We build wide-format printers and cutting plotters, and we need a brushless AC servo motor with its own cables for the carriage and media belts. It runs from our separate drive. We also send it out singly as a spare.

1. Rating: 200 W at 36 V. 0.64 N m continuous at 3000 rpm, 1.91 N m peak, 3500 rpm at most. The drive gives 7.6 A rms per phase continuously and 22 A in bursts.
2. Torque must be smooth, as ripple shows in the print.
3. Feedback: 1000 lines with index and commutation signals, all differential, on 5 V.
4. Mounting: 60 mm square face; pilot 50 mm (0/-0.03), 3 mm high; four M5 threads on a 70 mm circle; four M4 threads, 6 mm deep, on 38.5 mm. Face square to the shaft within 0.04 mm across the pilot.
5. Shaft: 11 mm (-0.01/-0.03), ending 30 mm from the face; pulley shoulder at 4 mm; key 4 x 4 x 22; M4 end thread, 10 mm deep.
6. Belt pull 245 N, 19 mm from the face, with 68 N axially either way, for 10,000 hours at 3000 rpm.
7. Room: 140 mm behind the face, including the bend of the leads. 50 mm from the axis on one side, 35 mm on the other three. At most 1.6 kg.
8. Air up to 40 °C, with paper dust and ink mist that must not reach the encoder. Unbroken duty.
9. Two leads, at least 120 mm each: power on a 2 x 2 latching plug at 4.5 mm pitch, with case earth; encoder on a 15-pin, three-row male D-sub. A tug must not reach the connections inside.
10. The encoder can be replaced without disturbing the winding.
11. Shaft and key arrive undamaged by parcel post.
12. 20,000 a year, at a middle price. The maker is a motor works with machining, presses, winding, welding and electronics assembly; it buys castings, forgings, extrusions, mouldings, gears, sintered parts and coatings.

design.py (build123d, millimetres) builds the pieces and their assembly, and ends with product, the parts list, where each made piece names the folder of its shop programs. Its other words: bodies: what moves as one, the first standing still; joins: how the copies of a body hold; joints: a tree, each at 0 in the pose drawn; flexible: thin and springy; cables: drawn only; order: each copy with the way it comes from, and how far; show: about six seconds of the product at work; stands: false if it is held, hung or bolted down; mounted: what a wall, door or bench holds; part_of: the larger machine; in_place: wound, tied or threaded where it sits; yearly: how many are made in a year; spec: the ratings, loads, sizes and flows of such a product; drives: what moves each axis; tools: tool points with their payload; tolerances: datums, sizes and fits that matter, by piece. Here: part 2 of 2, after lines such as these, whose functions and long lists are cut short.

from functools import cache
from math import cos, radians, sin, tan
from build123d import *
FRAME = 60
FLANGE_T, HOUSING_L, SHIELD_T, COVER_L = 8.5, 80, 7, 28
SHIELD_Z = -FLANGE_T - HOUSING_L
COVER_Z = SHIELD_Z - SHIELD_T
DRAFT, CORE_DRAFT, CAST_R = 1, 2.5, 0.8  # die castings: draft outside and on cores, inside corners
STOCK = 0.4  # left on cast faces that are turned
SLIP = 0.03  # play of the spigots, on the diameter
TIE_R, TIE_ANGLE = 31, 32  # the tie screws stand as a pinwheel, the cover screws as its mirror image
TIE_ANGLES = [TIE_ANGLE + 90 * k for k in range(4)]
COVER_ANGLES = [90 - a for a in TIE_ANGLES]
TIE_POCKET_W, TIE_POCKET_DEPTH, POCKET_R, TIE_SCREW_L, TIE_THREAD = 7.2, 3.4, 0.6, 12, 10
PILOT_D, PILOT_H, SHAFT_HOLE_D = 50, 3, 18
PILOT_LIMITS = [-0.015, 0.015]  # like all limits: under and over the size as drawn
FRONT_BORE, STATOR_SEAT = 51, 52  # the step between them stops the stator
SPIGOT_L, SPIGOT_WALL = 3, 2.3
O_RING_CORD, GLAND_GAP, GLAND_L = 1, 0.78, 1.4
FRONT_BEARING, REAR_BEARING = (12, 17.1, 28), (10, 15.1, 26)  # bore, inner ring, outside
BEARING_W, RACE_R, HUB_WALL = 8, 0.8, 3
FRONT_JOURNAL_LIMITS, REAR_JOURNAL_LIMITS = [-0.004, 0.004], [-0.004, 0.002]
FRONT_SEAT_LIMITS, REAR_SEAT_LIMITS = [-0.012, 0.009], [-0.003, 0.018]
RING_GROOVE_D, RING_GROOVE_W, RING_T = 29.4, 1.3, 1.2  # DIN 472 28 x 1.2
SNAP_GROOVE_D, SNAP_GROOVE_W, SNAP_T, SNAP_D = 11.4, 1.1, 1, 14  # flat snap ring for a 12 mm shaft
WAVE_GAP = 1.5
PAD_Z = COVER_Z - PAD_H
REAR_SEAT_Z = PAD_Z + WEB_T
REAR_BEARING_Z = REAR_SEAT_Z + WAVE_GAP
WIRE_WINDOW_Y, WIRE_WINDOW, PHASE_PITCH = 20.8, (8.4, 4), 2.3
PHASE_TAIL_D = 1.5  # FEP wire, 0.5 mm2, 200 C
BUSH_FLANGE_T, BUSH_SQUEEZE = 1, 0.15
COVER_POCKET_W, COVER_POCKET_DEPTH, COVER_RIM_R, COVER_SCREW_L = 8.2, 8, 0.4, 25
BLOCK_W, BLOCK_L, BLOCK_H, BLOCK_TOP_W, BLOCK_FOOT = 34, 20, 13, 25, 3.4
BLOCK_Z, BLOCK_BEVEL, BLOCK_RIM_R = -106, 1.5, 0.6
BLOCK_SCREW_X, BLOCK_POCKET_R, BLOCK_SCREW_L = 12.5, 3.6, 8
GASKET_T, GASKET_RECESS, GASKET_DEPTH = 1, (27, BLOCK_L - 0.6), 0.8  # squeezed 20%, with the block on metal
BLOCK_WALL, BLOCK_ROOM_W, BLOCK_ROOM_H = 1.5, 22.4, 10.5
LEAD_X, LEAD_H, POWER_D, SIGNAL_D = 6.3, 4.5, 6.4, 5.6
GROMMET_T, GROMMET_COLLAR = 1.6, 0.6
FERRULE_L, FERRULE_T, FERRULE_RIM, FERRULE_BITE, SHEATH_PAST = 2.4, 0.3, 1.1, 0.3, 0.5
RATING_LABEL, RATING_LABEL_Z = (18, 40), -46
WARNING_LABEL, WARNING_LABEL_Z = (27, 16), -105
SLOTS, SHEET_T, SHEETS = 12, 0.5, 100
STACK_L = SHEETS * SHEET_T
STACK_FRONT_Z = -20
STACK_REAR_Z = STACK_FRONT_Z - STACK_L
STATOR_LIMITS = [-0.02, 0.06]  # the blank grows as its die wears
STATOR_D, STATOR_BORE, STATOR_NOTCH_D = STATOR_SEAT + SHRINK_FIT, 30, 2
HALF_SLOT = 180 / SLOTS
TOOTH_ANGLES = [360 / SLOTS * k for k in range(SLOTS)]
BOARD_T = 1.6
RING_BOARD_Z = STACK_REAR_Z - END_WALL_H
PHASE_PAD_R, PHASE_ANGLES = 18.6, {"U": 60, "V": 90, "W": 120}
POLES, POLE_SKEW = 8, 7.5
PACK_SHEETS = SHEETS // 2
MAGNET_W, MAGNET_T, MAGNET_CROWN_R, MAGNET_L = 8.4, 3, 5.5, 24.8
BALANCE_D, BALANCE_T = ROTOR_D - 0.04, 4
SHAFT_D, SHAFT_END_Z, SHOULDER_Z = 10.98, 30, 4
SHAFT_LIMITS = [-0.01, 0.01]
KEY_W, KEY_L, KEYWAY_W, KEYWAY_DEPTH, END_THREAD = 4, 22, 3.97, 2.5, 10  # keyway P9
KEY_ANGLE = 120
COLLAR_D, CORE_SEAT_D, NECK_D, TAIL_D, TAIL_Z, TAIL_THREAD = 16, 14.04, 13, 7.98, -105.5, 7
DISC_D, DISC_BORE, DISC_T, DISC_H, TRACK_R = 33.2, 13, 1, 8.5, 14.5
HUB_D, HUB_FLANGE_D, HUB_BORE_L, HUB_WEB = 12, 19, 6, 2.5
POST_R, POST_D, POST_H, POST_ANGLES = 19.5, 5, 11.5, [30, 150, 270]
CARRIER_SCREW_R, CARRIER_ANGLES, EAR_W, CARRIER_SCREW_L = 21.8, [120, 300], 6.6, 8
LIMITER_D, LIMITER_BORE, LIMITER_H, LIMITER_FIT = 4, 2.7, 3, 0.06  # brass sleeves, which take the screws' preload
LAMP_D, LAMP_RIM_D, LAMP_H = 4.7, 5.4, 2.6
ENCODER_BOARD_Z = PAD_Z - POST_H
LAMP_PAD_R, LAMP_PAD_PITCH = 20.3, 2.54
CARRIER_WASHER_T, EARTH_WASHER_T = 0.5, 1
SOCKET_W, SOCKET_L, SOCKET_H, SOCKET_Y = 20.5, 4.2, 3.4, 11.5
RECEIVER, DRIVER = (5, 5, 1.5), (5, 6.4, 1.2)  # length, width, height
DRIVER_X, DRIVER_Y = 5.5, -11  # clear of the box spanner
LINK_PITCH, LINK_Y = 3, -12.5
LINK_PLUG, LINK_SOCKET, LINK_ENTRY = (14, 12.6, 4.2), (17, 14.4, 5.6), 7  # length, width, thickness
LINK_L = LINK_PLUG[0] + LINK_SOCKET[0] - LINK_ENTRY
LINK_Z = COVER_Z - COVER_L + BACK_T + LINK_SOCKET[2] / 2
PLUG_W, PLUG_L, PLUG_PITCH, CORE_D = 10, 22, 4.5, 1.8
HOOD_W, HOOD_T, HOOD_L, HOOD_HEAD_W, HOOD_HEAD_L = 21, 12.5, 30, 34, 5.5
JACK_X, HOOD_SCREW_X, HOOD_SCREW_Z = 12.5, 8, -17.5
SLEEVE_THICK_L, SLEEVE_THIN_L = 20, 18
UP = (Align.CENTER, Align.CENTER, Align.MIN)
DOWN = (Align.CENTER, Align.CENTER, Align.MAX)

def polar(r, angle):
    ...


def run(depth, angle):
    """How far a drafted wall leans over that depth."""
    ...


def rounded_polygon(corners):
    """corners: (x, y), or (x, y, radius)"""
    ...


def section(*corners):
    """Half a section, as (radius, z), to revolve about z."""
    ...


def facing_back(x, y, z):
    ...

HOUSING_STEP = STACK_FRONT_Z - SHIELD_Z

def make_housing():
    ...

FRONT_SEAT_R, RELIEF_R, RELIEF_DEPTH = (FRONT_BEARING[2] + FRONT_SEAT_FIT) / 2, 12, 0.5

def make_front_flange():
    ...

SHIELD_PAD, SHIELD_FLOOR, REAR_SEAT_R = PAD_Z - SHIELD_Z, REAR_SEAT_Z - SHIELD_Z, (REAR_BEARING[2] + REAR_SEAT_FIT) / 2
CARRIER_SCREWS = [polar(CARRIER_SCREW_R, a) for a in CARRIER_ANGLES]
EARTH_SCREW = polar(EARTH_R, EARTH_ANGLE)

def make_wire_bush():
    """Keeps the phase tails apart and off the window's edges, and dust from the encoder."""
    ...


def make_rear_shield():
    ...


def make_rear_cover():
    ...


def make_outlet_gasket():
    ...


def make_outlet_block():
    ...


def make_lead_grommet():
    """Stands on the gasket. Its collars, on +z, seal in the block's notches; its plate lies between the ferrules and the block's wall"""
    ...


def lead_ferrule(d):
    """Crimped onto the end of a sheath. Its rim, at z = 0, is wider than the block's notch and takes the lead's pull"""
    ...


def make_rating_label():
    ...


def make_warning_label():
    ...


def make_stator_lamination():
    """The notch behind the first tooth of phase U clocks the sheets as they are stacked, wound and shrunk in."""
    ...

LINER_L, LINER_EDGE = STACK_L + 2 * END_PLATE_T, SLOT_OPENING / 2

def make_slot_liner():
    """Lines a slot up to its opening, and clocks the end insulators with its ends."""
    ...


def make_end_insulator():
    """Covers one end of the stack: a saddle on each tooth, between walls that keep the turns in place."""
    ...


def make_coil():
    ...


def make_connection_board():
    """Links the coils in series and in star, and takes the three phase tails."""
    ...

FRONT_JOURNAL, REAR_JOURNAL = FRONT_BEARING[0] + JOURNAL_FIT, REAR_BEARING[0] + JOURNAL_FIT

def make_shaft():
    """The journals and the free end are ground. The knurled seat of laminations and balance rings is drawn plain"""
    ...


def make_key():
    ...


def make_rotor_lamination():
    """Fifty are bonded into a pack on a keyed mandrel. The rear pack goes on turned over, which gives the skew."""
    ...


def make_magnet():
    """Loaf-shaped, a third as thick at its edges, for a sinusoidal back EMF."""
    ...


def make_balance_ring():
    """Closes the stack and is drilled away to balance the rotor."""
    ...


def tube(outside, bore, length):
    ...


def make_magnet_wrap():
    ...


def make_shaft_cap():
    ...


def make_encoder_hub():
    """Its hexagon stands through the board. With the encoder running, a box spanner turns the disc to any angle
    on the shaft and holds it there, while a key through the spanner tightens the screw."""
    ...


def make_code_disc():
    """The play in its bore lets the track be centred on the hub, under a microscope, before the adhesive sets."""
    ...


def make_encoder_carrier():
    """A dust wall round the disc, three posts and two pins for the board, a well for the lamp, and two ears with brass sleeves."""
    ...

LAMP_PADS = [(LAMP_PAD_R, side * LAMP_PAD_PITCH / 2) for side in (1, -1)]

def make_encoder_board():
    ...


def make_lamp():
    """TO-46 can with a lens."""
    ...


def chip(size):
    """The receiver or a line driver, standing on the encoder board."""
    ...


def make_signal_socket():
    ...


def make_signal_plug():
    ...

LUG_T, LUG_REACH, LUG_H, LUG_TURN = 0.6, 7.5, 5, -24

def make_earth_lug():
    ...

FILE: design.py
# The halves of the phase connector lie along x with the socket's mouth at x = 0, and the latch on +z.

def wire_entries(x, depth):
    """Four cavities for crimp contacts, in the end face at x."""
    with Locations((x, 0, 0)):
        with GridLocations(0, LINK_PITCH, 1, 4):
            Box(2 * depth, 2.3, 2.3, mode=Mode.SUBTRACT)


def link_nose(play=0):
    """The section that enters the socket; one cut corner keys it."""
    y, z = LINK_PLUG[1] / 2 + play, LINK_PLUG[2] / 2 + play
    return Plane.YZ * rounded_polygon([(-y, -z), (y - 1, -z), (y, 1 - z), (y, z), (-y, z)])


def make_phase_socket():
    length, width, thickness = LINK_SOCKET
    with BuildPart() as socket:
        Box(length, width, thickness, align=(Align.MIN, Align.CENTER, Align.CENTER))
        extrude(link_nose(0.05), amount=LINK_ENTRY, dir=(1, 0, 0), mode=Mode.SUBTRACT)
        wire_entries(length, 5)
        with BuildSketch(Plane.XZ):  # catch
            with Locations((0, thickness / 2)):
                Polygon((1, 0), (3, 0), (3, 0.7), (2.6, 0.7), align=None)
        extrude(amount=1.5, both=True)
    return socket.part


def make_phase_plug():
    back, top, over = LINK_ENTRY - LINK_PLUG[0], LINK_PLUG[2] / 2, LINK_SOCKET[2] / 2
    with BuildPart() as plug:
        extrude(Pos(back, 0, 0) * link_nose(), amount=LINK_PLUG[0], dir=(1, 0, 0))
        wire_entries(back, 5)
        with BuildSketch(Plane.XZ):  # latch
            Polygon((back + 1, top), (back + 2.5, top), (back + 2.5, over + 0.8), (3.05, over + 0.8), (3.05, over + 0.2), (3.6, over + 0.2),
                    (4.6, over + 1), (4.6, over + 1.6), (back + 1, over + 1.6), align=None)
        extrude(amount=1.5, both=True)
    return plug.part


# ---------------------------------------------------------------- plugs, with z toward the mating face

def make_power_plug():
    with BuildPart() as plug:
        Box(PLUG_W, PLUG_W, PLUG_L, align=UP)
        fillet(plug.edges().filter_by(Axis.Z), 0.5)
        with BuildSketch(Plane.YZ):  # latch wings
            with BuildLine():
                wing = [(PLUG_W / 2 - 0.2, PLUG_L), (PLUG_W / 2 + 2.4, PLUG_L - 5), (PLUG_W / 2 + 1.9, PLUG_L - 9.5)]
                ThreePointArc(*wing)
                Line(wing[2], (PLUG_W / 2 + 1.3, PLUG_L - 9.5))
                ThreePointArc((PLUG_W / 2 + 1.3, PLUG_L - 9.5), (PLUG_W / 2 + 1.6, PLUG_L - 5), (PLUG_W / 2 - 0.2, PLUG_L - 1.4))
                Line((PLUG_W / 2 - 0.2, PLUG_L - 1.4), wing[0])
            make_face()
            mirror(about=Plane.YZ)
        extrude(amount=3.6, both=True)
        with GridLocations(PLUG_W, 3.6, 2, 2):  # guide ribs
            Box(1, 0.9, PLUG_L / 2, align=UP)
        with GridLocations(PLUG_W, 0, 2, 1):  # and the bar at their foot
            Box(1, 6.6, 1, align=UP)
        with GridLocations(PLUG_PITCH, PLUG_PITCH, 2, 2):
            Box(3.8, 3.8, 8, align=UP, mode=Mode.SUBTRACT)
        with Locations((0, 0, PLUG_L)):
            with GridLocations(PLUG_PITCH, PLUG_PITCH, 2, 2):
                Cylinder(1.95, 9, align=DOWN, mode=Mode.SUBTRACT)
            with Locations((PLUG_PITCH / 2, PLUG_PITCH / 2)):
                Box(3.9, 3.9, 9, align=DOWN, mode=Mode.SUBTRACT)  # the square cavity keys the plug, and takes the earth
        with GridLocations(PLUG_PITCH, PLUG_PITCH, 2, 2):
            Cylinder(1, PLUG_L, align=UP, mode=Mode.SUBTRACT)
    return plug.part


def make_power_pin():
    with BuildPart() as pin:
        with Locations((0, 0, 4)):
            Cylinder(1, 9, align=UP)
            Cylinder(0.65, PLUG_L - 6, align=UP)
        fillet(pin.edges().group_by(Axis.Z)[-1], 0.5)
    return pin.part


def make_shrink_sleeve():
    """Lies on the sheath, then closes down on the four cores."""
    thick, thin, wall, end = POWER_D / 2, 2.25, 0.35, SLEEVE_THICK_L + SLEEVE_THIN_L
    inside = [(thick, 0), (thick, SLEEVE_THICK_L), (thin, SLEEVE_THICK_L + 1.5), (thin, end - 5), (thin + 0.3, end)]
    with BuildPart() as sleeve:
        revolve(section(*inside, *[(r + wall, z) for r, z in inside[::-1]]), Axis.Z)
    return sleeve.part


def d_outline(width, height):
    with BuildSketch() as outline:
        Trapezoid(width + 0.9, height, 80)
        fillet(outline.vertices(), 2.2)
    return outline.sketch


def make_encoder_plug():
    with BuildPart() as plug:
        with BuildSketch():
            RectangleRounded(30.8, HOOD_T, 1)
            with GridLocations(2 * JACK_X, 0, 2, 1):
                Circle(1.55, mode=Mode.SUBTRACT)
        extrude(amount=-0.8)
        extrude(d_outline(17.8, 9.2), amount=6)
        extrude(d_outline(16.9, 8.3), amount=6, mode=Mode.SUBTRACT)
        extrude(d_outline(16.9, 8.3), amount=-5)
        with Locations([((k - 2) * 2.29 + (0.57 if row else -0.57), row * 1.98) for row in (-1, 0, 1) for k in range(5)]):
            Cylinder(0.38, 5, align=UP)
    return plug.part


def make_plug_hood():
    """One of two like halves, on +y."""
    with BuildPart() as hood:
        with BuildSketch(Plane.XZ) as plan:
            with Locations((0, -0.8)):
                Rectangle(HOOD_W, HOOD_L - 0.8, align=(Align.CENTER, Align.MAX))
                fillet(plan.vertices().group_by(Axis.Y)[0], 4)
                Rectangle(HOOD_HEAD_W, HOOD_HEAD_L - 0.8, align=(Align.CENTER, Align.MAX))
        extrude(amount=-HOOD_T / 2)
        fillet(hood.faces().sort_by(Axis.Y)[-1].edges(), 0.7)
        with BuildSketch(Plane.YZ):  # tongue over the plug's flange
            with Locations((HOOD_T / 2, 0)):
                Polygon((-1, -0.8), (-1, -3), (0, -3), (0.6, -1.5), (0.6, 1), (0, 1.6), (-1.4, 1.6), (-1.4, 0), (0, 0), (0, -0.8), align=None)
        extrude(amount=5, both=True)
        with Locations((0, 0, -HOOD_L)):
            Cylinder(4.8, 1.2, 180, align=(Align.CENTER, Align.MIN, Align.MAX))
        with Locations((0, 0, -0.8)):
            Box(HOOD_W - 2.6, HOOD_T - 2.6, 13, align=DOWN, mode=Mode.SUBTRACT)
        Hole(SIGNAL_D / 2)
        with GridLocations(2 * JACK_X, 0, 2, 1):
            Hole(1.55)
        with Locations(Location((0, HOOD_T / 2, 0), (-90, 0, 0))):
            with Locations((0, 9)):
                Box(12, 5.5, 0.3, align=DOWN, mode=Mode.SUBTRACT)  # label panel
            with Locations([(side * HOOD_SCREW_X, -HOOD_SCREW_Z) for side in (1, -1)]):
                CounterBoreHole(1.1, 2.1, 2.4)
            with Locations([(side * (HOOD_SCREW_X + 2), -HOOD_SCREW_Z) for side in (1, -1)]):
                Box(4, 4.1, 2.4, align=DOWN, mode=Mode.SUBTRACT)
    return hood.part


def make_saddle_washer():
    with BuildPart() as saddle:
        with Locations((0.6, 0)):
            Box(5, 9.4, 1.6, align=DOWN)
            fillet(saddle.edges().filter_by(Axis.X).group_by(Axis.Z)[0], 0.9)
            Box(5, 8.2, 1, align=DOWN, mode=Mode.SUBTRACT)
        Hole(1.45)
    return saddle.part


# ---------------------------------------------------------------- standard parts

def socket_screw(d, length):
    """ISO 4762"""
    head, key = {2.5: (4.5, 2), 3: (5.5, 2.5)}[d]
    with BuildPart() as screw:
        Cylinder(head / 2, d, align=UP)
        chamfer(screw.edges().group_by(Axis.Z)[-1], 0.1 * d)
        Cylinder(d / 2, length, align=DOWN)
        chamfer(screw.edges().group_by(Axis.Z)[0], 0.12 * d)
        with BuildSketch(Plane.XY.offset(d)):
            RegularPolygon(key / 2, 6, major_radius=False)
        extrude(amount=-0.55 * d, mode=Mode.SUBTRACT)
    return screw.part


def pan_screw(d, length, head, height):
    """ISO 7045 and its like, cross recessed"""
    with BuildPart() as screw:
        Cylinder(head / 2, height, align=UP)
        fillet(screw.edges().group_by(Axis.Z)[-1], 0.55 * height)
        Cylinder(d / 2, length, align=DOWN)
        chamfer(screw.edges().group_by(Axis.Z)[0], 0.12 * d)
        with Locations((0, 0, height)):
            Box(0.5 * head, 0.12 * head, 0.55 * height, align=DOWN, mode=Mode.SUBTRACT)
            Box(0.12 * head, 0.5 * head, 0.55 * height, align=DOWN, mode=Mode.SUBTRACT)
    return screw.part


def make_hood_nut():
    with BuildPart() as nut:
        with BuildSketch():
            RegularPolygon(1.75, 6, major_radius=False)
            Circle(1, mode=Mode.SUBTRACT)
        extrude(amount=1.6)
    return nut.part


def inner_ring(bearing):
    with BuildPart() as ring:
        add(tube(bearing[1], bearing[0], BEARING_W))
        with Locations((0, 0, BEARING_W / 2)):
            Torus(bearing[1] / 2, RACE_R)
    return ring.part


def outer_ring(bearing):
    with BuildPart() as ring:
        Cylinder(bearing[2] / 2, BEARING_W, align=UP)
        chamfer(ring.edges().filter_by(GeomType.CIRCLE), 0.3)
        Hole(bearing[1] / 2 + 0.1)
        with Locations((0, 0, 0), (0, 0, BEARING_W)):  # the seals lie below the faces
            Cylinder(bearing[2] / 2 - 1.7, 0.4, mode=Mode.SUBTRACT)
        with Locations((0, 0, BEARING_W / 2)):
            Torus(bearing[1] / 2, RACE_R + 0.02, mode=Mode.SUBTRACT)
    return ring.part


def make_retaining_ring():
    """DIN 472"""
    r = RING_GROOVE_D / 2
    with BuildPart() as ring:
        with BuildSketch():
            Circle(r)
            with Locations((0.6, 0)):
                Circle(r - 2.3, mode=Mode.SUBTRACT)
            eyes = [polar(r - 2.6, a) for a in (22, -22)]
            with Locations(eyes):
                Circle(2.2)
                Circle(1, mode=Mode.SUBTRACT)
            Rectangle(r + 1, 6, align=(Align.MIN, Align.CENTER), mode=Mode.SUBTRACT)
        extrude(amount=RING_T)
    return ring.part


def make_snap_ring():
    with BuildPart() as ring:
        add(tube(SNAP_D, SNAP_GROOVE_D, SNAP_T))
        Box(SNAP_D, 2, SNAP_T, align=(Align.MIN, Align.CENTER, Align.MIN), mode=Mode.SUBTRACT)
    return ring.part


def make_wave_washer():
    outside, bore, strip, steps = 25.6, 20.6, 0.3, 12
    swing = (WAVE_GAP + 0.2 - strip) / 2
    with BuildPart() as washer:
        with BuildPart(mode=Mode.PRIVATE) as wave:
            for k in range(steps + 1):
                with BuildSketch(Plane.XZ.rotated((0, 0, 120 * k / steps))):
                    with Locations(((outside + bore) / 4, WAVE_GAP / 2 + swing * cos(radians(360 * k / steps)))):
                        Rectangle((outside - bore) / 2, strip)
            loft()
        with PolarLocations(0, 3):
            add(wave.part)
    return washer.part


def o_ring(bore):
    with BuildPart() as ring:
        Torus(bore / 2 + O_RING_CORD / 2, O_RING_CORD / 2)
    return ring.part


# ---------------------------------------------------------------- places

MOTOR = Location(Plane((0, 0, FRAME / 2), x_dir=(0, 0, 1), z_dir=(1, 0, 0)))
BLOCK = MOTOR * Location((0, FRAME / 2, BLOCK_Z), (-90, 0, 0))
POWER_PLUG = Location((43.3, -54.7, 31.4), (-170, 83, 115))
SLEEVE = Location(Plane((2.5, -56.2, 24.9), z_dir=(37.7, 2, 6.2)))
HOOD = Location((57, -5.4, 18.7), (-60, 59, -93))
GROMMET_Z = BLOCK_Z + BLOCK_L / 2 - BLOCK_WALL - 0.2
FERRULE_Z, LEAD_Y = GROMMET_Z - GROMMET_T, FRAME / 2 + LEAD_H
LINK = MOTOR * Pos(LINK_L / 2 - LINK_SOCKET[0], LINK_Y, LINK_Z)


def at(z, xy=(0, 0), turn=0):
    return MOTOR * Pos(*xy, z) * Rot(0, 0, turn)


def back_at(z, xy=(0, 0), turn=0):
    """Turned over about y, so that the piece's z points to the cover's back."""
    return MOTOR * Pos(*xy, z) * Rot(0, 0, turn) * Rot(0, 180, 0)


def on_top(z, sink=0.0, tilt=0):
    return MOTOR * Pos(FRAME / 2 - sink, 0, z) * Rot(0, tilt, 0) * Location(Plane((0, 0, 0), x_dir=(0, 1, 0), z_dir=(1, 0, 0)))


def pole_angle(rear_half):
    return KEY_ANGLE + (-1 if rear_half else 1) * POLE_SKEW / 2


if __name__ == "__main__":
    stator_lamination, rotor_lamination = make_stator_lamination(), make_rotor_lamination()
    slot_liner, end_insulator, coil, magnet = make_slot_liner(), make_end_insulator(), make_coil(), make_magnet()
    balance_ring, rear_o_ring, plug_hood, saddle_washer = make_balance_ring(), o_ring(STATOR_SEAT), make_plug_hood(), make_saddle_washer()
    tie_screw, cover_screw, short_screw = socket_screw(3, TIE_SCREW_L), socket_screw(3, COVER_SCREW_L), socket_screw(3, BLOCK_SCREW_L)
    carrier_screw, carrier_washer, board_screw = socket_screw(2.5, CARRIER_SCREW_L), tube(5, 2.7, CARRIER_WASHER_T), pan_screw(2.2, 6.5, 4, 1.6)
    carrier_sleeve, line_driver = tube(LIMITER_D, LIMITER_BORE, LIMITER_H), chip(DRIVER)
    jack_screw, hood_screw, hood_nut, power_pin = pan_screw(2.8, 12, 4, 2), pan_screw(2, 10, 3.8, 1.6), make_hood_nut(), make_power_pin()
    stack_middle = STACK_REAR_Z + STACK_L / 2
    assembly = Compound(children=[
        at(SHIELD_Z) * make_housing(),  # Housing-1
        at(0) * make_front_flange(),  # Front flange-1
        at(SHIELD_Z) * make_rear_shield(),  # Rear shield-1
        at(COVER_Z) * make_rear_cover(),  # Rear cover-1
        BLOCK * make_outlet_block(),  # Outlet block-1
        BLOCK * Pos(0, 0, -GASKET_DEPTH) * make_outlet_gasket(),  # Outlet gasket-1
        at(GROMMET_Z, (0, FRAME / 2)) * make_lead_grommet(),  # Lead grommet-1
        at(FERRULE_Z, (LEAD_X, LEAD_Y)) * lead_ferrule(POWER_D),  # Power ferrule-1
        at(FERRULE_Z, (-LEAD_X, LEAD_Y)) * lead_ferrule(SIGNAL_D),  # Signal ferrule-1
        on_top(RATING_LABEL_Z) * make_rating_label(),  # Rating label-1
        on_top(WARNING_LABEL_Z, run(COVER_Z + STOCK - WARNING_LABEL_Z, DRAFT), DRAFT) * make_warning_label(),  # Warning label-1
        *[at(-TIE_POCKET_DEPTH, polar(TIE_R, a)) * tie_screw for a in TIE_ANGLES],  # Tie screw
        *[back_at(COVER_Z + TIE_POCKET_DEPTH, polar(TIE_R, a)) * tie_screw for a in TIE_ANGLES],  # Tie screw
        *[back_at(COVER_Z - COVER_L + COVER_POCKET_DEPTH, polar(TIE_R, a)) * cover_screw for a in COVER_ANGLES],  # Cover screw
        *[BLOCK * Pos(side * BLOCK_SCREW_X, 0, BLOCK_FOOT) * short_screw for side in (1, -1)],  # Outlet screw
        at(-FLANGE_T - GLAND_L / 2) * o_ring(FRONT_BORE),  # Front O-ring-1
        *[at(z) * rear_o_ring for z in (SHIELD_Z + GLAND_L / 2, COVER_Z - GLAND_L / 2)],  # Rear O-ring
        *[at(STACK_FRONT_Z - (k + 1) * SHEET_T) * stator_lamination for k in range(SHEETS)],  # Stator lamination
        *[at(stack_middle, turn=a + HALF_SLOT) * slot_liner for a in TOOTH_ANGLES],  # Slot liner
        *[place * end_insulator for place in (at(STACK_FRONT_Z), back_at(STACK_REAR_Z))],  # End insulator
        *[at(stack_middle, turn=a) * coil for a in TOOTH_ANGLES],  # Coil
        at(RING_BOARD_Z - BOARD_T) * make_connection_board(),  # Connection board-1
        at(REAR_SEAT_Z, (0, WIRE_WINDOW_Y)) * make_wire_bush(),  # Wire bush-1
        at(0, turn=KEY_ANGLE) * make_shaft(),  # Shaft-1
        at(0, turn=KEY_ANGLE) * make_key(),  # Key-1
        at(SHOULDER_Z, turn=KEY_ANGLE) * make_shaft_cap(),  # Shaft cap-1
        *[at(z) * balance_ring for z in (STACK_FRONT_Z, STACK_REAR_Z - BALANCE_T)],  # Balance ring
        *[at(STACK_FRONT_Z - (k + 1) * SHEET_T, turn=KEY_ANGLE) * rotor_lamination for k in range(PACK_SHEETS)],  # Rotor lamination
        *[at(STACK_FRONT_Z - k * SHEET_T, turn=KEY_ANGLE) * Rot(180, 0, 0) * rotor_lamination for k in range(PACK_SHEETS, SHEETS)],  # Rotor lamination
        *[at(z, turn=pole_angle(row) + 360 / POLES * k) * magnet for row, z in enumerate((STACK_FRONT_Z - MAGNET_L, STACK_REAR_Z)) for k in range(POLES)],  # Magnet
        at(STACK_REAR_Z - BALANCE_T + 1) * make_magnet_wrap(),  # Magnet wrap-1
        at(-BEARING_W) * inner_ring(FRONT_BEARING),  # Front bearing inner ring-1
        at(-BEARING_W) * outer_ring(FRONT_BEARING),  # Front bearing outer ring-1
        at(REAR_BEARING_Z) * inner_ring(REAR_BEARING),  # Rear bearing inner ring-1
        at(REAR_BEARING_Z) * outer_ring(REAR_BEARING),  # Rear bearing outer ring-1
        at(-BEARING_W - RING_T) * make_retaining_ring(),  # Retaining ring-1
        at(0) * make_snap_ring(),  # Snap ring-1
        at(REAR_SEAT_Z) * make_wave_washer(),  # Wave washer-1
        back_at(PAD_Z) * make_encoder_carrier(),  # Encoder carrier-1
        *[back_at(PAD_Z, xy) * carrier_sleeve for xy in CARRIER_SCREWS],  # Carrier sleeve
        *[back_at(PAD_Z - LIMITER_H, xy) * carrier_washer for xy in CARRIER_SCREWS],  # Carrier washer
        *[back_at(PAD_Z - LIMITER_H - CARRIER_WASHER_T, xy) * carrier_screw for xy in CARRIER_SCREWS],  # Carrier screw
        back_at(PAD_Z - LAMP_H, (-TRACK_R, 0)) * make_lamp(),  # Lamp-1
        back_at(TAIL_Z + HUB_BORE_L) * make_encoder_hub(),  # Encoder hub-1
        back_at(PAD_Z - DISC_H) * make_code_disc(),  # Code disc-1
        back_at(TAIL_Z - HUB_WEB) * short_screw,  # Hub screw-1
        back_at(ENCODER_BOARD_Z) * make_encoder_board(),  # Encoder board-1
        *[back_at(ENCODER_BOARD_Z - BOARD_T, polar(POST_R, a)) * board_screw for a in POST_ANGLES],  # Board screw
        back_at(ENCODER_BOARD_Z - BOARD_T, (0, SOCKET_Y)) * make_signal_socket(),  # Signal socket-1
        back_at(ENCODER_BOARD_Z - BOARD_T, (0, SOCKET_Y)) * make_signal_plug(),  # Signal plug-1
        at(ENCODER_BOARD_Z, (-TRACK_R, 0)) * chip(RECEIVER),  # Receiver-1
        *[back_at(ENCODER_BOARD_Z - BOARD_T, (side * DRIVER_X, DRIVER_Y)) * line_driver for side in (1, -1)],  # Line driver
        back_at(PAD_Z, EARTH_SCREW, LUG_TURN) * make_earth_lug(),  # Earth lug-1
        back_at(PAD_Z - LUG_T, EARTH_SCREW) * tube(5.6, 3.1, EARTH_WASHER_T),  # Earth washer-1
        back_at(PAD_Z - LUG_T - EARTH_WASHER_T, EARTH_SCREW) * socket_screw(3, 6),  # Earth screw-1
        LINK * make_phase_socket(),  # Phase socket-1
        LINK * make_phase_plug(),  # Phase plug-1
        SLEEVE * make_shrink_sleeve(),  # Shrink sleeve-1
        POWER_PLUG * make_power_plug(),  # Power plug-1
        *[POWER_PLUG * place * power_pin for place in GridLocations(PLUG_PITCH, PLUG_PITCH, 2, 2)],  # Power pin
        HOOD * make_encoder_plug(),  # Encoder plug-1
        *[HOOD * Rot(0, 0, a) * plug_hood for a in (0, 180)],  # Plug hood
        *[HOOD * Pos(side * JACK_X, 0, -HOOD_HEAD_L) * Rot(0, 0, 90 - 90 * side) * saddle_washer for side in (1, -1)],  # Saddle washer
        *[HOOD * facing_back(side * JACK_X, 0, -HOOD_HEAD_L - 1.6) * jack_screw for side in (1, -1)],  # Jack screw
        *[HOOD * Location((side * HOOD_SCREW_X, HOOD_T / 2 - 2.4, HOOD_SCREW_Z), (-90, 0, 0)) * hood_screw for side in (1, -1)],  # Hood screw
        *[HOOD * Location((side * HOOD_SCREW_X, 2.4 - HOOD_T / 2, HOOD_SCREW_Z), (90, 0, 0)) * hood_nut for side in (1, -1)],  # Hood nut
    ])


# ---------------------------------------------------------------- wiring

def through(place, *points):
    """Points of a cable, each with its direction, given in the frame of that place."""
    origin = place.position
    return [["frame", [round(v, 2) for v in (place * Pos(p)).position], [round(v, 3) for v in ((place * Pos(d)).position - origin).normalized()]] for p, d in points]


FORWARD, BACKWARD, INWARD = (0, 0, 1), (0, 0, -1), (0, -1, 0)
SHEATH_Z = FERRULE_Z - FERRULE_L - SHEATH_PAST
CORE_OFFSET = 1
EARTH_BARREL = [screw - reach for screw, reach in zip(EARTH_SCREW, polar(LUG_REACH, LUG_TURN))]
WAYS = ["W", "V", "U", "earth"]  # of the phase connector, from the cover's wall inward
TAIL_R, TAIL_TOP_Z, TAIL_STEP = 23.4, -105.6, 1.6  # the tails lie side by side along the cover's wall


def way_y(name):
    return LINK_Y + (WAYS.index(name) - 1.5) * LINK_PITCH


def round_wall(angle, z, fall, r=TAIL_R):
    """A point on the way round the cover's wall, and the direction there."""
    return (*polar(r, angle), z), (*polar(1, angle + 90), -fall)


def to_plug(name):
    """A tail runs round the encoder's carrier, climbs past its board, and ends in the phase plug."""
    k = WAYS.index(name)
    z = TAIL_TOP_Z - k * TAIL_STEP
    return [round_wall(122, z, 0.15), round_wall(150, z - 1.2 - 0.3 * k, 0.2), round_wall(190 - 6 * k, -113.4 - 0.8 * k, 0.55, TAIL_R - 0.2 * k),
            ((1 - LINK_L / 2, way_y(name), LINK_Z), (1, 0, 0))]


def phase_tail(name):
    k = WAYS.index(name)
    x = (k - 1) * PHASE_PITCH
    return through(MOTOR, ((*polar(PHASE_PAD_R, PHASE_ANGLES[name]), RING_BOARD_Z - BOARD_T), BACKWARD), ((x, WIRE_WINDOW_Y, REAR_SEAT_Z + BUSH_FLANGE_T), BACKWARD),
                   ((x, WIRE_WINDOW_Y, PAD_Z - BUSH_FLANGE_T / 2), BACKWARD), *to_plug(name))


def earth_tail():
    return through(MOTOR, ((*EARTH_BARREL, PAD_Z - LUG_H), BACKWARD), round_wall(90, TAIL_TOP_Z - 2.7 * TAIL_STEP, 0.15, TAIL_R - 0.5), *to_plug("earth"))


def lead_core(name, dx, dy):
    """A core leaves the sheath, passes the cover's window and runs round behind the board to the phase socket: a loop that lets the cover come off."""
    k = WAYS.index(name)
    return through(MOTOR, ((LEAD_X + dx * CORE_OFFSET, LEAD_Y + dy * CORE_OFFSET, SHEATH_Z), (-0.3, 0, -1)),
                   ((3.6 + dx, 27.2 + dy * 0.4, -110.4 - dy * 0.9), (0, -1, -0.45)),
                   ((6.8 + dx * 0.8, 18.4 + dx * 0.7, -115.6 - dy), (0.8, -1, -0.5)),
                   ((*polar(23.2 - 1.9 * k, -3), LINK_Z - dy * 0.8), (0, -1, 0)),
                   ((LINK_L / 2 - 1, way_y(name), LINK_Z), (-1, 0, 0)))


def plug_wire(x, y):
    sleeve = POWER_PLUG.inverse() * SLEEVE
    start = (sleeve * Pos(0, 0, SLEEVE_THICK_L + SLEEVE_THIN_L - 3)).position + Vector(x, y) * CORE_D / 2
    return through(POWER_PLUG, (tuple(start), heading(sleeve, FORWARD)), ((x * PLUG_PITCH / 2, y * PLUG_PITCH / 2, 4), FORWARD))


def lamp_wire(y):
    return through(back_at(PAD_Z), ((TRACK_R, y, LAMP_H - 0.4), BACKWARD), ((TRACK_R + 1.8, y, 0.4), (1, 0, 0)),
                   ((LAMP_PAD_R - 2, y, 0.4), (1, 0, 0)), ((LAMP_PAD_R, y, 2.4), FORWARD), ((LAMP_PAD_R, y, POST_H), FORWARD))


def copies(name, count):
    return [f"{name}-{k + 1}" for k in range(count)]


def one_by_one(names, way, travel):
    return [{"put": [name], "from": way, "travel": travel} for name in names]


def stacked(name, sheets):
    return {"group": name, "steps": [{"put": sheets[:1]}, *one_by_one(sheets[1:], REAR, 2)]}


def with_washer(screw, washer):
    """A screw comes with its washer on, and goes in from the rear."""
    return [{"group": screw.lower(), "steps": [{"put": [screw]}, {"put": [washer], "from": FRONT, "travel": 8}]},
            {"put": [f"@{screw.lower()}"], "from": REAR, "travel": 18}]


def heading(place, direction):
    return [round(v, 4) for v in (place * Pos(direction)).position - place.position]


def fit(d, z, limits):
    """The limits of the round face of that diameter at z."""
    return {"at": [0, d / 2, z], "size": limits}


FRONT, REAR, SIDE, TOP = [1, 0, 0], [-1, 0, 0], [0, -1, 0], [0, 0, 1]
STATOR_SHEETS, ROTOR_SHEETS = copies("Stator lamination", SHEETS), copies("Rotor lamination", SHEETS)
ROTOR_PACKS = {"front pack": ROTOR_SHEETS[:PACK_SHEETS], "rear pack": ROTOR_SHEETS[PACK_SHEETS:]}
COILS, LINERS, MAGNETS = copies("Coil", SLOTS), copies("Slot liner", SLOTS), copies("Magnet", 2 * POLES)
D_SUB, EL_PLUG = "D-sub DE-15 male plug, three rows, in a plated two-part hood with jack screws", "EL 2 x 2 latching plug, 300 V 10 A, with crimp pins"
CAST = "aluminium A380"
FRONT_2RS, REAR_2RS = "ball bearing 6001-2RS C3, 12 x 28 x 8, two contact seals", "ball bearing 6000-2RS C3, 10 x 26 x 8, two contact seals"
LINK_RATING = "4-way wire-to-wire {}, 3 mm pitch, keyed and latched, with crimp contacts, 600 V 12 A 125 C"

product = {
    "name": "AC servo motor 60 mm, 200 W, 36 V, 1000-line encoder",
    "yearly": 20000,
    "pieces": {
        "Housing": {"folder": "housing", "material": "aluminium 6063-T6", "finish": "aluminium"},
        "Front flange": {"folder": "front_flange", "material": CAST, "finish": "#8c8a88 paint"},
        "Rear shield": {"folder": "rear_shield", "material": CAST, "finish": "#8c8a88 paint"},
        "Rear cover": {"folder": "rear_cover", "material": CAST, "finish": "#c8cacd paint"},
        "Outlet block": {"folder": "outlet_block", "material": CAST, "finish": "#c8cacd paint"},

        "Lead grommet": {"folder": "lead_grommet", "material": "rubber NBR", "finish": "black rubber"},
        "Outlet gasket": {"folder": "outlet_gasket", "material": "rubber NBR", "finish": "black rubber"},
        "Wire bush": {"folder": "wire_bush", "material": "rubber NBR", "finish": "black rubber"},
        "Rating label": {"folder": "rating_label", "material": "PET", "finish": "#e2e2e4 plastic"},
        "Warning label": {"folder": "warning_label", "material": "PET", "finish": "#e2e2e4 plastic"},
        "Stator lamination": {"folder": "stator_lamination", "material": "electrical steel M400-50A", "finish": "steel"},
        "Slot liner": {"folder": "slot_liner", "material": "PET", "finish": "white plastic", "flexible": True},
        "End insulator": {"folder": "end_insulator", "material": "PA6-GF30 V0", "finish": "#e8e2cf plastic"},
        "Coil": {"folder": "coil", "material": "copper", "finish": "copper", "flexible": True},  # soft wire, wound on its tooth
        "Connection board": {"folder": "connection_board", "material": "FR4", "finish": "green plastic"},
        "Shaft": {"folder": "shaft", "material": "steel C45", "finish": "steel"},
        "Shaft cap": {"folder": "shaft_cap", "material": "LDPE", "finish": "#e4e1dc plastic", "flexible": True},
        "Balance ring": {"folder": "balance_ring", "material": "brass C360", "finish": "brass"},
        "Rotor lamination": {"folder": "rotor_lamination", "material": "electrical steel M400-50A", "finish": "steel"},
        "Encoder carrier": {"folder": "encoder_carrier", "material": "PBT-GF30", "finish": "black plastic"},
        "Encoder hub": {"folder": "encoder_hub", "material": "aluminium 6061-T6", "finish": "aluminium"},
        "Encoder board": {"folder": "encoder_board", "material": "FR4", "finish": "green plastic"},
        "Magnet": {"bought": "NdFeB N42SH segment magnet 24.8 x 8.4 x 3, nickel plated", "material": "neodymium", "finish": "nickel", "grams": 3.8},
        "Magnet wrap": {"bought": "glass-fibre banding tape with epoxy, 0.2 thick", "material": "glass fibre", "finish": "#c9b46a plastic", "grams": 1.9},
        "Key": {"bought": "parallel key DIN 6885 AB 4 x 4 x 22", "material": "steel C45", "finish": "steel", "grams": 2.7},
        "Front bearing inner ring": {"bought": FRONT_2RS, "material": "bearing steel 100Cr6", "finish": "steel", "grams": 6},
        "Front bearing outer ring": {"bought": FRONT_2RS, "material": "bearing steel 100Cr6", "finish": "steel", "grams": 16},
        "Rear bearing inner ring": {"bought": REAR_2RS, "material": "bearing steel 100Cr6", "finish": "steel", "grams": 5},
        "Rear bearing outer ring": {"bought": REAR_2RS, "material": "bearing steel 100Cr6", "finish": "steel", "grams": 14},
        "Retaining ring": {"bought": "internal retaining ring DIN 472 28 x 1.2", "material": "spring steel", "finish": "blackened steel", "grams": 1.8, "flexible": True},
        "Snap ring": {"bought": "flat external snap ring SW 12, 11.4 x 14 x 1", "material": "spring steel", "finish": "blackened steel", "grams": 0.4, "flexible": True},
        "Carrier sleeve": {"bought": "knurled compression limiter for M2.5, 4 x 2.7 x 3", "material": "brass C360", "finish": "brass", "grams": 0.2},
        "Carrier washer": {"bought": "washer ISO 7092 M2.5, captive on its screw", "material": "steel", "finish": "nickel", "grams": 0.05},
        "Earth washer": {"bought": "spring lock washer DIN 7980 M3, captive on its screw", "material": "spring steel", "finish": "nickel", "grams": 0.1},
        "Wave washer": {"bought": "wave spring washer 20.6 x 25.6 x 0.3, free height 2.4, 40 N at 1.5", "material": "spring steel", "finish": "blackened steel", "grams": 0.4, "flexible": True},
        "Front O-ring": {"bought": "ORING 51x1"},
        "Rear O-ring": {"bought": "ORING 52x1"},
        "Tie screw": {"bought": "ISO4762 M3x12", "finish": "nickel"},
        "Cover screw": {"bought": "ISO4762 M3x25", "finish": "nickel"},
        "Outlet screw": {"bought": "ISO4762 M3x8", "finish": "nickel"},
        "Hub screw": {"bought": "ISO4762 M3x8", "finish": "nickel"},
        "Earth screw": {"bought": "ISO4762 M3x6", "finish": "nickel"},
        "Carrier screw": {"bought": "ISO4762 M2.5x8", "finish": "nickel"},
        "Board screw": {"bought": "TAPPING 2.2x6.5"},
        "Code disc": {"bought": "glass code disc 33.2 x 13 x 1, 1000 lines, index and UVW tracks for 8 poles", "material": "glass", "finish": "chrome", "grams": 1.8},
        "Lamp": {"bought": "infrared LED 850 nm with collimating lens, TO-46, 1.5 V 20 mA", "material": "steel", "finish": "brass", "grams": 0.3},
        "Signal socket": {"bought": "15-way board socket, 1.25 pitch, side entry, keyed, 1 A", "material": "PA6", "finish": "#efe8d4 plastic", "grams": 0.5},
        "Signal plug": {"bought": "15-way crimp plug, 1.25 pitch, keyed, 1 A", "material": "PA6", "finish": "white plastic", "grams": 0.4},
        "Receiver": {"bought": "photodiode array with comparators for A, B, index and UVW, 5 V, matched to the code disc", "material": "FR4", "finish": "black plastic", "grams": 0.1},
        "Line driver": {"bought": "quad RS-422 line driver, 5 V, TSSOP-16", "material": "FR4", "finish": "black plastic", "grams": 0.1},
        "Earth lug": {"bought": "ring terminal M3 for 0.5 mm2, upright crimp barrel, tinned", "material": "brass C260", "finish": "tin", "grams": 0.3},
        "Phase socket": {"bought": LINK_RATING.format("socket"), "material": "PBT-GF30", "finish": "black plastic", "grams": 1.4},
        "Phase plug": {"bought": LINK_RATING.format("plug"), "material": "PBT-GF30", "finish": "black plastic", "grams": 1},
        "Power ferrule": {"bought": "flanged crimp ferrule for 6.4 mm cable, tinned", "material": "brass C260", "finish": "tin", "grams": 0.2},
        "Signal ferrule": {"bought": "flanged crimp ferrule for 5.6 mm cable, tinned", "material": "brass C260", "finish": "tin", "grams": 0.2},
        "Shrink sleeve": {"bought": "heat-shrink sleeve 8/4, 38 long", "material": "rubber", "finish": "black rubber", "grams": 0.3},
        "Power plug": {"bought": EL_PLUG, "material": "PA6", "finish": "#f4efe9 plastic", "grams": 1.5},
        "Power pin": {"bought": EL_PLUG, "material": "brass C260", "finish": "tin", "grams": 0.2},
        "Encoder plug": {"bought": D_SUB, "material": "steel", "finish": "nickel", "grams": 5},
        "Plug hood": {"bought": D_SUB, "material": "zinc", "finish": "#c4c5c9 paint", "grams": 11},
        "Saddle washer": {"bought": D_SUB, "material": "steel", "finish": "nickel", "grams": 0.2},
        "Jack screw": {"bought": D_SUB, "material": "steel", "finish": "nickel", "grams": 0.6},
        "Hood screw": {"bought": D_SUB, "material": "steel", "finish": "nickel", "grams": 0.3},
        "Hood nut": {"bought": D_SUB, "material": "steel", "finish": "nickel", "grams": 0.1},
    },
    "tolerances": {
        "Housing": {"features": [fit(STATOR_SEAT, HOUSING_STEP / 2, "JS6"), fit(FRONT_BORE, HOUSING_L - SPIGOT_L, "JS6")]},
        "Stator lamination": {"features": [fit(STATOR_D, SHEET_T / 2, STATOR_LIMITS)]},
        "Front flange": {"features": [fit(FRONT_BORE - SLIP, -FLANGE_T - SPIGOT_L / 2, "js6"), fit(2 * FRONT_SEAT_R, -BEARING_W / 2, FRONT_SEAT_LIMITS),
                                      fit(PILOT_D + PILOT_LIMITS[0], PILOT_H / 2, PILOT_LIMITS)]},
        "Rear shield": {"features": [fit(STATOR_SEAT - SLIP, SPIGOT_L / 2, "js6"), fit(2 * REAR_SEAT_R, 0, REAR_SEAT_LIMITS)]},
        "Shaft": {"features": [fit(SHAFT_D, SHAFT_END_Z - KEY_L / 2, SHAFT_LIMITS), fit(FRONT_JOURNAL, -BEARING_W / 2, FRONT_JOURNAL_LIMITS),
                               fit(REAR_JOURNAL, REAR_BEARING_Z + BEARING_W / 2, REAR_JOURNAL_LIMITS)]},
    },
    "bodies": {
        "frame": ["Housing-1"],
        "rotor": ["Shaft-1", "Key-1", "Shaft cap-1", "Balance ring-1", "Balance ring-2", *ROTOR_SHEETS, *MAGNETS, "Magnet wrap-1",
                  "Front bearing inner ring-1", "Snap ring-1", "Rear bearing inner ring-1", "Encoder hub-1", "Code disc-1", "Hub screw-1"],
    },
    "joins": [
        *[[a, b, "glue"] for pack in (STATOR_SHEETS, *ROTOR_PACKS.values()) for a, b in zip(pack, pack[1:])],  # bonding varnish
        *[[sheet, "Housing-1", "press"] for sheet in STATOR_SHEETS],  # shrink fit
        *[[coil, liner, "glue"] for k, coil in enumerate(COILS) for liner in (LINERS[k - 1], LINERS[k])],  # impregnating varnish
        *[[coil, "Connection board-1", "solder"] for coil in COILS],
        *[[part, "Shaft-1", "press"] for part in (*ROTOR_SHEETS, "Balance ring-1", "Balance ring-2", "Key-1", "Shaft cap-1",
                                                  "Front bearing inner ring-1", "Rear bearing inner ring-1")],
        *[[magnet, f"Balance ring-{k // POLES + 1}", "glue"] for k, magnet in enumerate(MAGNETS)],  # bedded in epoxy on their laminations too
        ["Magnet wrap-1", "Balance ring-1", "glue"], ["Magnet wrap-1", "Balance ring-2", "glue"],  # and on the magnets' crowns
        ["Front bearing outer ring-1", "Front flange-1", "press"],
        ["Retaining ring-1", "Front flange-1", "snap"], ["Snap ring-1", "Shaft-1", "snap"],
        ["Hub screw-1", "Shaft-1", "glue"],  # removable threadlocker, which sets after phasing; the tie, cover and outlet screws get it too
        *[[screw, "Rear shield-1", "glue"] for screw in copies("Carrier screw", 2)],  # threadlocker
        *[[sleeve, "Encoder carrier-1", "press"] for sleeve in copies("Carrier sleeve", 2)],
        ["Wire bush-1", "Rear shield-1", "press"],  # until its lip springs out behind the web
        ["Code disc-1", "Encoder hub-1", "glue"],
        ["Lamp-1", "Encoder carrier-1", "glue"],
        *[[part, "Encoder board-1", "solder"] for part in ("Signal socket-1", "Receiver-1", *copies("Line driver", 2))],
        ["Signal plug-1", "Signal socket-1", "press"],  # held by its contacts and two detents
        ["Phase plug-1", "Phase socket-1", "snap"], ["Phase socket-1", "Rear cover-1", "glue"],  # acrylic tape in the cradle
        ["Rating label-1", "Housing-1", "glue"], ["Warning label-1", "Rear cover-1", "glue"],
    ],
    "joints": [{"name": "shaft", "type": "hinge", "on": "frame", "moves": "rotor", "at": [0, 0, FRAME / 2], "axis": FRONT}],
    # 0.090 N m/A when warm, at 7.6 A rated and 22 A peak; 3500 rpm at most; no gearing and no brake.
    "drives": [{"joint": "shaft", "by": ["Coil-1", "Magnet-1"], "rated": 0.64, "peak": 1.91, "speed": 3500 * 6, "brake": False}],
    "tools": [{"on": "Shaft-1", "at": [SHAFT_END_Z - KEY_L / 2, 0, FRAME / 2], "payload_kg": 25}],
    # Rails. The servo drive is a unit of its own; it limits the current, and the machine's stop button cuts it.
    #   Phases U, V, W: from the drive's 36 V bridge, 7.6 A rated and 22 A peak, by the power plug and lead to the phase socket in the cover,
    #   and from the phase plug by three FEP tails to the connection board and the coils. Only FEP enters the winding's room.
    #   Case earth: by the same lead and connector, and a fourth tail, to the lug on the rear shield.
    #   +5 V, 250 mA at most: from the drive, by D-sub pins 13 and 3 and the encoder lead to the encoder board, which feeds the lamp.
    #   Six pairs at 3 V into 100 ohm take 180 mA and the lamp 20; the rest is for the receiver and the drivers themselves.
    #   A, B, index and U, V, W commutation pairs: from the board's RS-422 drivers, by the same lead to the drive's encoder input.
    "cables": [
        # Power lead, 4 cores, insulation and sheath of cross-linked polyolefin, 125 C
        {"d": POWER_D, "finish": "black rubber", "through": [
            *through(MOTOR, ((LEAD_X, LEAD_Y, SHEATH_Z), FORWARD), ((LEAD_X, LEAD_Y, COVER_Z), FORWARD)),
            *through(Location(), ((-65, -40.5, 33.4), (1, -0.28, -0.19)), ((-29, -51, 25.2), (1, -0.25, -0.17))),
            *through(SLEEVE, ((0, 0, 0), FORWARD), ((0, 0, SLEEVE_THICK_L), FORWARD))]},
        {"d": CORE_D, "finish": "red plastic", "through": lead_core("U", -1, -1)},
        {"d": CORE_D, "finish": "blue plastic", "through": lead_core("V", 1, 1)},
        {"d": CORE_D, "finish": "black plastic", "through": lead_core("W", 1, -1)},
        {"d": CORE_D, "finish": "#c9c21c plastic", "through": lead_core("earth", -1, 1)},
        {"d": CORE_D, "finish": "red plastic", "through": plug_wire(-1, -1)},
        {"d": CORE_D, "finish": "blue plastic", "through": plug_wire(-1, 1)},
        {"d": CORE_D, "finish": "black plastic", "through": plug_wire(1, -1)},
        {"d": CORE_D, "finish": "#c9c21c plastic", "through": plug_wire(1, 1)},
        # The motor's own tails
        {"d": PHASE_TAIL_D, "finish": "red plastic", "through": phase_tail("U")},
        {"d": PHASE_TAIL_D, "finish": "blue plastic", "through": phase_tail("V")},
        {"d": PHASE_TAIL_D, "finish": "black plastic", "through": phase_tail("W")},
        {"d": PHASE_TAIL_D, "finish": "#c9c21c plastic", "through": earth_tail()},
        # Encoder lead, 14 cores and a shield, insulation and sheath of cross-linked polyolefin, 125 C
        {"d": SIGNAL_D, "finish": "black rubber", "through": [
            *through(MOTOR, ((-LEAD_X, LEAD_Y, SHEATH_Z), FORWARD), ((-LEAD_X, LEAD_Y, COVER_Z), FORWARD)),
            *through(Location(), ((-64, -37.5, 18.5), (1, -0.12, -0.21)), ((-23, -40, 11.2), (1, 0.04, -0.12)), ((9, -32.5, 8.8), (1, 0.45, -0.02))),
            *through(HOOD, ((0, 0, -HOOD_L - 1.2), FORWARD), ((0, 0, -5), FORWARD))]},
        # Its loose cores inside the cover, as one bundle
        {"d": 3.2, "finish": "grey plastic", "through": through(MOTOR, ((-LEAD_X, LEAD_Y, SHEATH_Z), (0.25, 0, -1)), ((-3, 22.3, ENCODER_BOARD_Z - BOARD_T - 1.7), (0.1, -1, 0)),
                                                               ((-2.5, SOCKET_Y + 2.9, ENCODER_BOARD_Z - BOARD_T - 1.7), INWARD))},
        # Lamp
        {"d": 0.6, "finish": "red plastic", "through": lamp_wire(LAMP_PADS[0][1])},
        {"d": 0.6, "finish": "black plastic", "through": lamp_wire(LAMP_PADS[1][1])},
    ],
    # The phase tails are soldered into the connection board before it goes on the coils. They pass the bush one by one
    # as the shield goes on, and then get their plug. Both leads come as one tested harness, with plugs, ferrules, grommet
    # and gasket on. Its inner plugs go end first through the cover's window; with grommet and gasket slid up the leads,
    # the sheaths follow as far as is needed to plug in beside the open cover, and are drawn back as it closes.
    "order": [
        {"put": ["Housing-1"]},
        {"group": "stator", "steps": [
            {"put": [STATOR_SHEETS[0]]}, *one_by_one(STATOR_SHEETS[1:], REAR, 2),
            {"put": LINERS, "from": REAR, "travel": LINER_L + 2},
            {"put": ["End insulator-1"], "from": FRONT, "travel": 5}, {"put": ["End insulator-2"], "from": REAR, "travel": 5},
            {"put": COILS, "in_place": "wound"},
            {"put": ["Connection board-1"], "from": REAR, "travel": 6}]},
        {"put": ["@stator"], "from": REAR, "travel": HOUSING_L},
        {"group": "rotor", "steps": [
            {"put": ["Shaft-1"]},
            *[stacked(name, sheets) for name, sheets in ROTOR_PACKS.items()],
            *one_by_one(["Balance ring-1", "@front pack", "@rear pack", "Balance ring-2"], REAR, 95),
            *[{"put": [magnet], "from": heading(at(0, turn=pole_angle(k // POLES) + 360 / POLES * k), (1, 0, 0)), "travel": 8} for k, magnet in enumerate(MAGNETS)],
            {"put": ["Magnet wrap-1"], "in_place": "wound"},
            {"put": ["Rear bearing inner ring-1", "Rear bearing outer ring-1"], "from": REAR, "travel": 25},
            {"group": "flange", "steps": [
                {"put": ["Front flange-1"]},
                {"put": ["Front bearing inner ring-1", "Front bearing outer ring-1"], "from": REAR, "travel": 15},
                *one_by_one(["Retaining ring-1", "Front O-ring-1"], REAR, 8)]},
            *one_by_one(["@flange", "Snap ring-1"], FRONT, 45)]},
        {"put": ["@rotor"], "from": FRONT, "travel": 105},
        {"put": copies("Tie screw", 4), "from": FRONT, "travel": 16},
        {"group": "shield", "steps": [
            {"put": ["Rear shield-1"]}, {"put": ["Wire bush-1", "Wave washer-1", "Rear O-ring-1"], "from": FRONT, "travel": 14}]},
        {"put": ["@shield"], "from": REAR, "travel": 24},
        {"put": copies("Tie screw", 8)[4:], "from": REAR, "travel": 16},
        {"group": "carrier", "steps": [{"put": ["Encoder carrier-1"]}, {"put": ["Lamp-1"], "from": FRONT, "travel": 10},
                                       {"put": copies("Carrier sleeve", 2), "from": REAR, "travel": 12}]},
        {"put": ["@carrier"], "from": REAR, "travel": 12},
        *with_washer("Carrier screw-1", "Carrier washer-1"), *with_washer("Carrier screw-2", "Carrier washer-2"),
        {"group": "disc", "steps": [{"put": ["Encoder hub-1"]}, {"put": ["Code disc-1"], "from": REAR, "travel": 10}]},
        *one_by_one(["@disc", "Earth lug-1"], REAR, 18),
        *with_washer("Earth screw-1", "Earth washer-1"),
        {"group": "board", "steps": [{"put": ["Encoder board-1"]}, {"put": ["Signal socket-1", *copies("Line driver", 2)], "from": REAR, "travel": 5},
                                     {"put": ["Receiver-1"], "from": FRONT, "travel": 5}]},
        {"put": ["@board"], "from": REAR, "travel": 8},
        {"put": copies("Board screw", 3), "from": REAR, "travel": 12},
        # Phasing: current in two phases pulls the rotor to its zero, where the shaft end is clamped. The hub is turned to the
        # index and the edge of U, and its screw is tightened.
        {"put": ["Hub screw-1"], "from": REAR, "travel": 18},
        # The cover's O-ring goes on its spigot before the plugs tie the cover to the motor.
        {"put": ["Rear O-ring-2"], "from": REAR, "travel": 30},
        {"put": ["Signal plug-1"], "from": SIDE, "travel": 18},
        {"group": "phase connector", "steps": [{"put": ["Phase socket-1"]}, {"put": ["Phase plug-1"], "from": heading(LINK, (-1, 0, 0)), "travel": 10}]},
        {"group": "cover", "steps": [{"put": ["Rear cover-1"]}, {"put": ["@phase connector"], "from": FRONT, "travel": 30}]},
        {"put": ["@cover"], "from": REAR, "travel": 30},
        {"put": copies("Cover screw", 4), "from": REAR, "travel": 30},
        *one_by_one(["Outlet gasket-1", "Power ferrule-1", "Signal ferrule-1", "Lead grommet-1", "Outlet block-1"], SIDE, 18),
        {"put": copies("Outlet screw", 2), "from": SIDE, "travel": 20},
        {"put": ["Key-1"], "from": heading(at(0, turn=KEY_ANGLE), (1, 0, 0)), "travel": 10},
        {"put": ["Shaft cap-1"], "from": FRONT, "travel": 30},
        {"put": ["Shrink sleeve-1"], "from": heading(SLEEVE, FORWARD), "travel": 45},
        {"put": ["Power plug-1", *copies("Power pin", 4)], "from": heading(POWER_PLUG, FORWARD), "travel": 15},
        {"group": "D-sub", "steps": [
            {"put": ["Plug hood-2"]}, *one_by_one(["Encoder plug-1", "Plug hood-1"], heading(HOOD, (0, 1, 0)), 15),
            {"put": copies("Hood nut", 2), "from": heading(HOOD, INWARD), "travel": 6},
            {"put": copies("Hood screw", 2), "from": heading(HOOD, (0, 1, 0)), "travel": 14},
            {"put": copies("Saddle washer", 2), "from": heading(HOOD, BACKWARD), "travel": 25},
            {"put": copies("Jack screw", 2), "from": heading(HOOD, BACKWARD), "travel": 25}]},
        {"put": ["@D-sub"], "from": heading(HOOD, FORWARD), "travel": 20},
        {"put": ["Rating label-1", "Warning label-1"], "from": TOP, "travel": 5},
    ],
    "show": [{"move": {"shaft": 90}, "seconds": 0.6}, {"move": {"shaft": 180}, "seconds": 0.6}, {"move": {"shaft": 270}, "seconds": 0.6},
             {"move": {"shaft": 1080}, "seconds": 2}, {"move": {"shaft": 0}, "seconds": 2.2}],
    "stands": False,
    "mounted": ["Front flange-1"],
    "part_of": "wide-format printer",
    "spec": {"grams": 1370, "volts": 36, "watts": 200, "mates": [["Front flange-1", "PCD 70"], ["Shaft-1", "M4"]],
             "loads": [{"on": "Shaft-1", "newtons": 245, "way": [0, 0, -1], "at": [SHAFT_END_Z - KEY_L / 2, 0, FRAME / 2]},
                       {"on": "Shaft-1", "newtons": 68, "way": REAR, "at": [SHAFT_END_Z, 0, FRAME / 2]},
                       {"joint": "shaft", "newton_metres": 1.91}]},
}
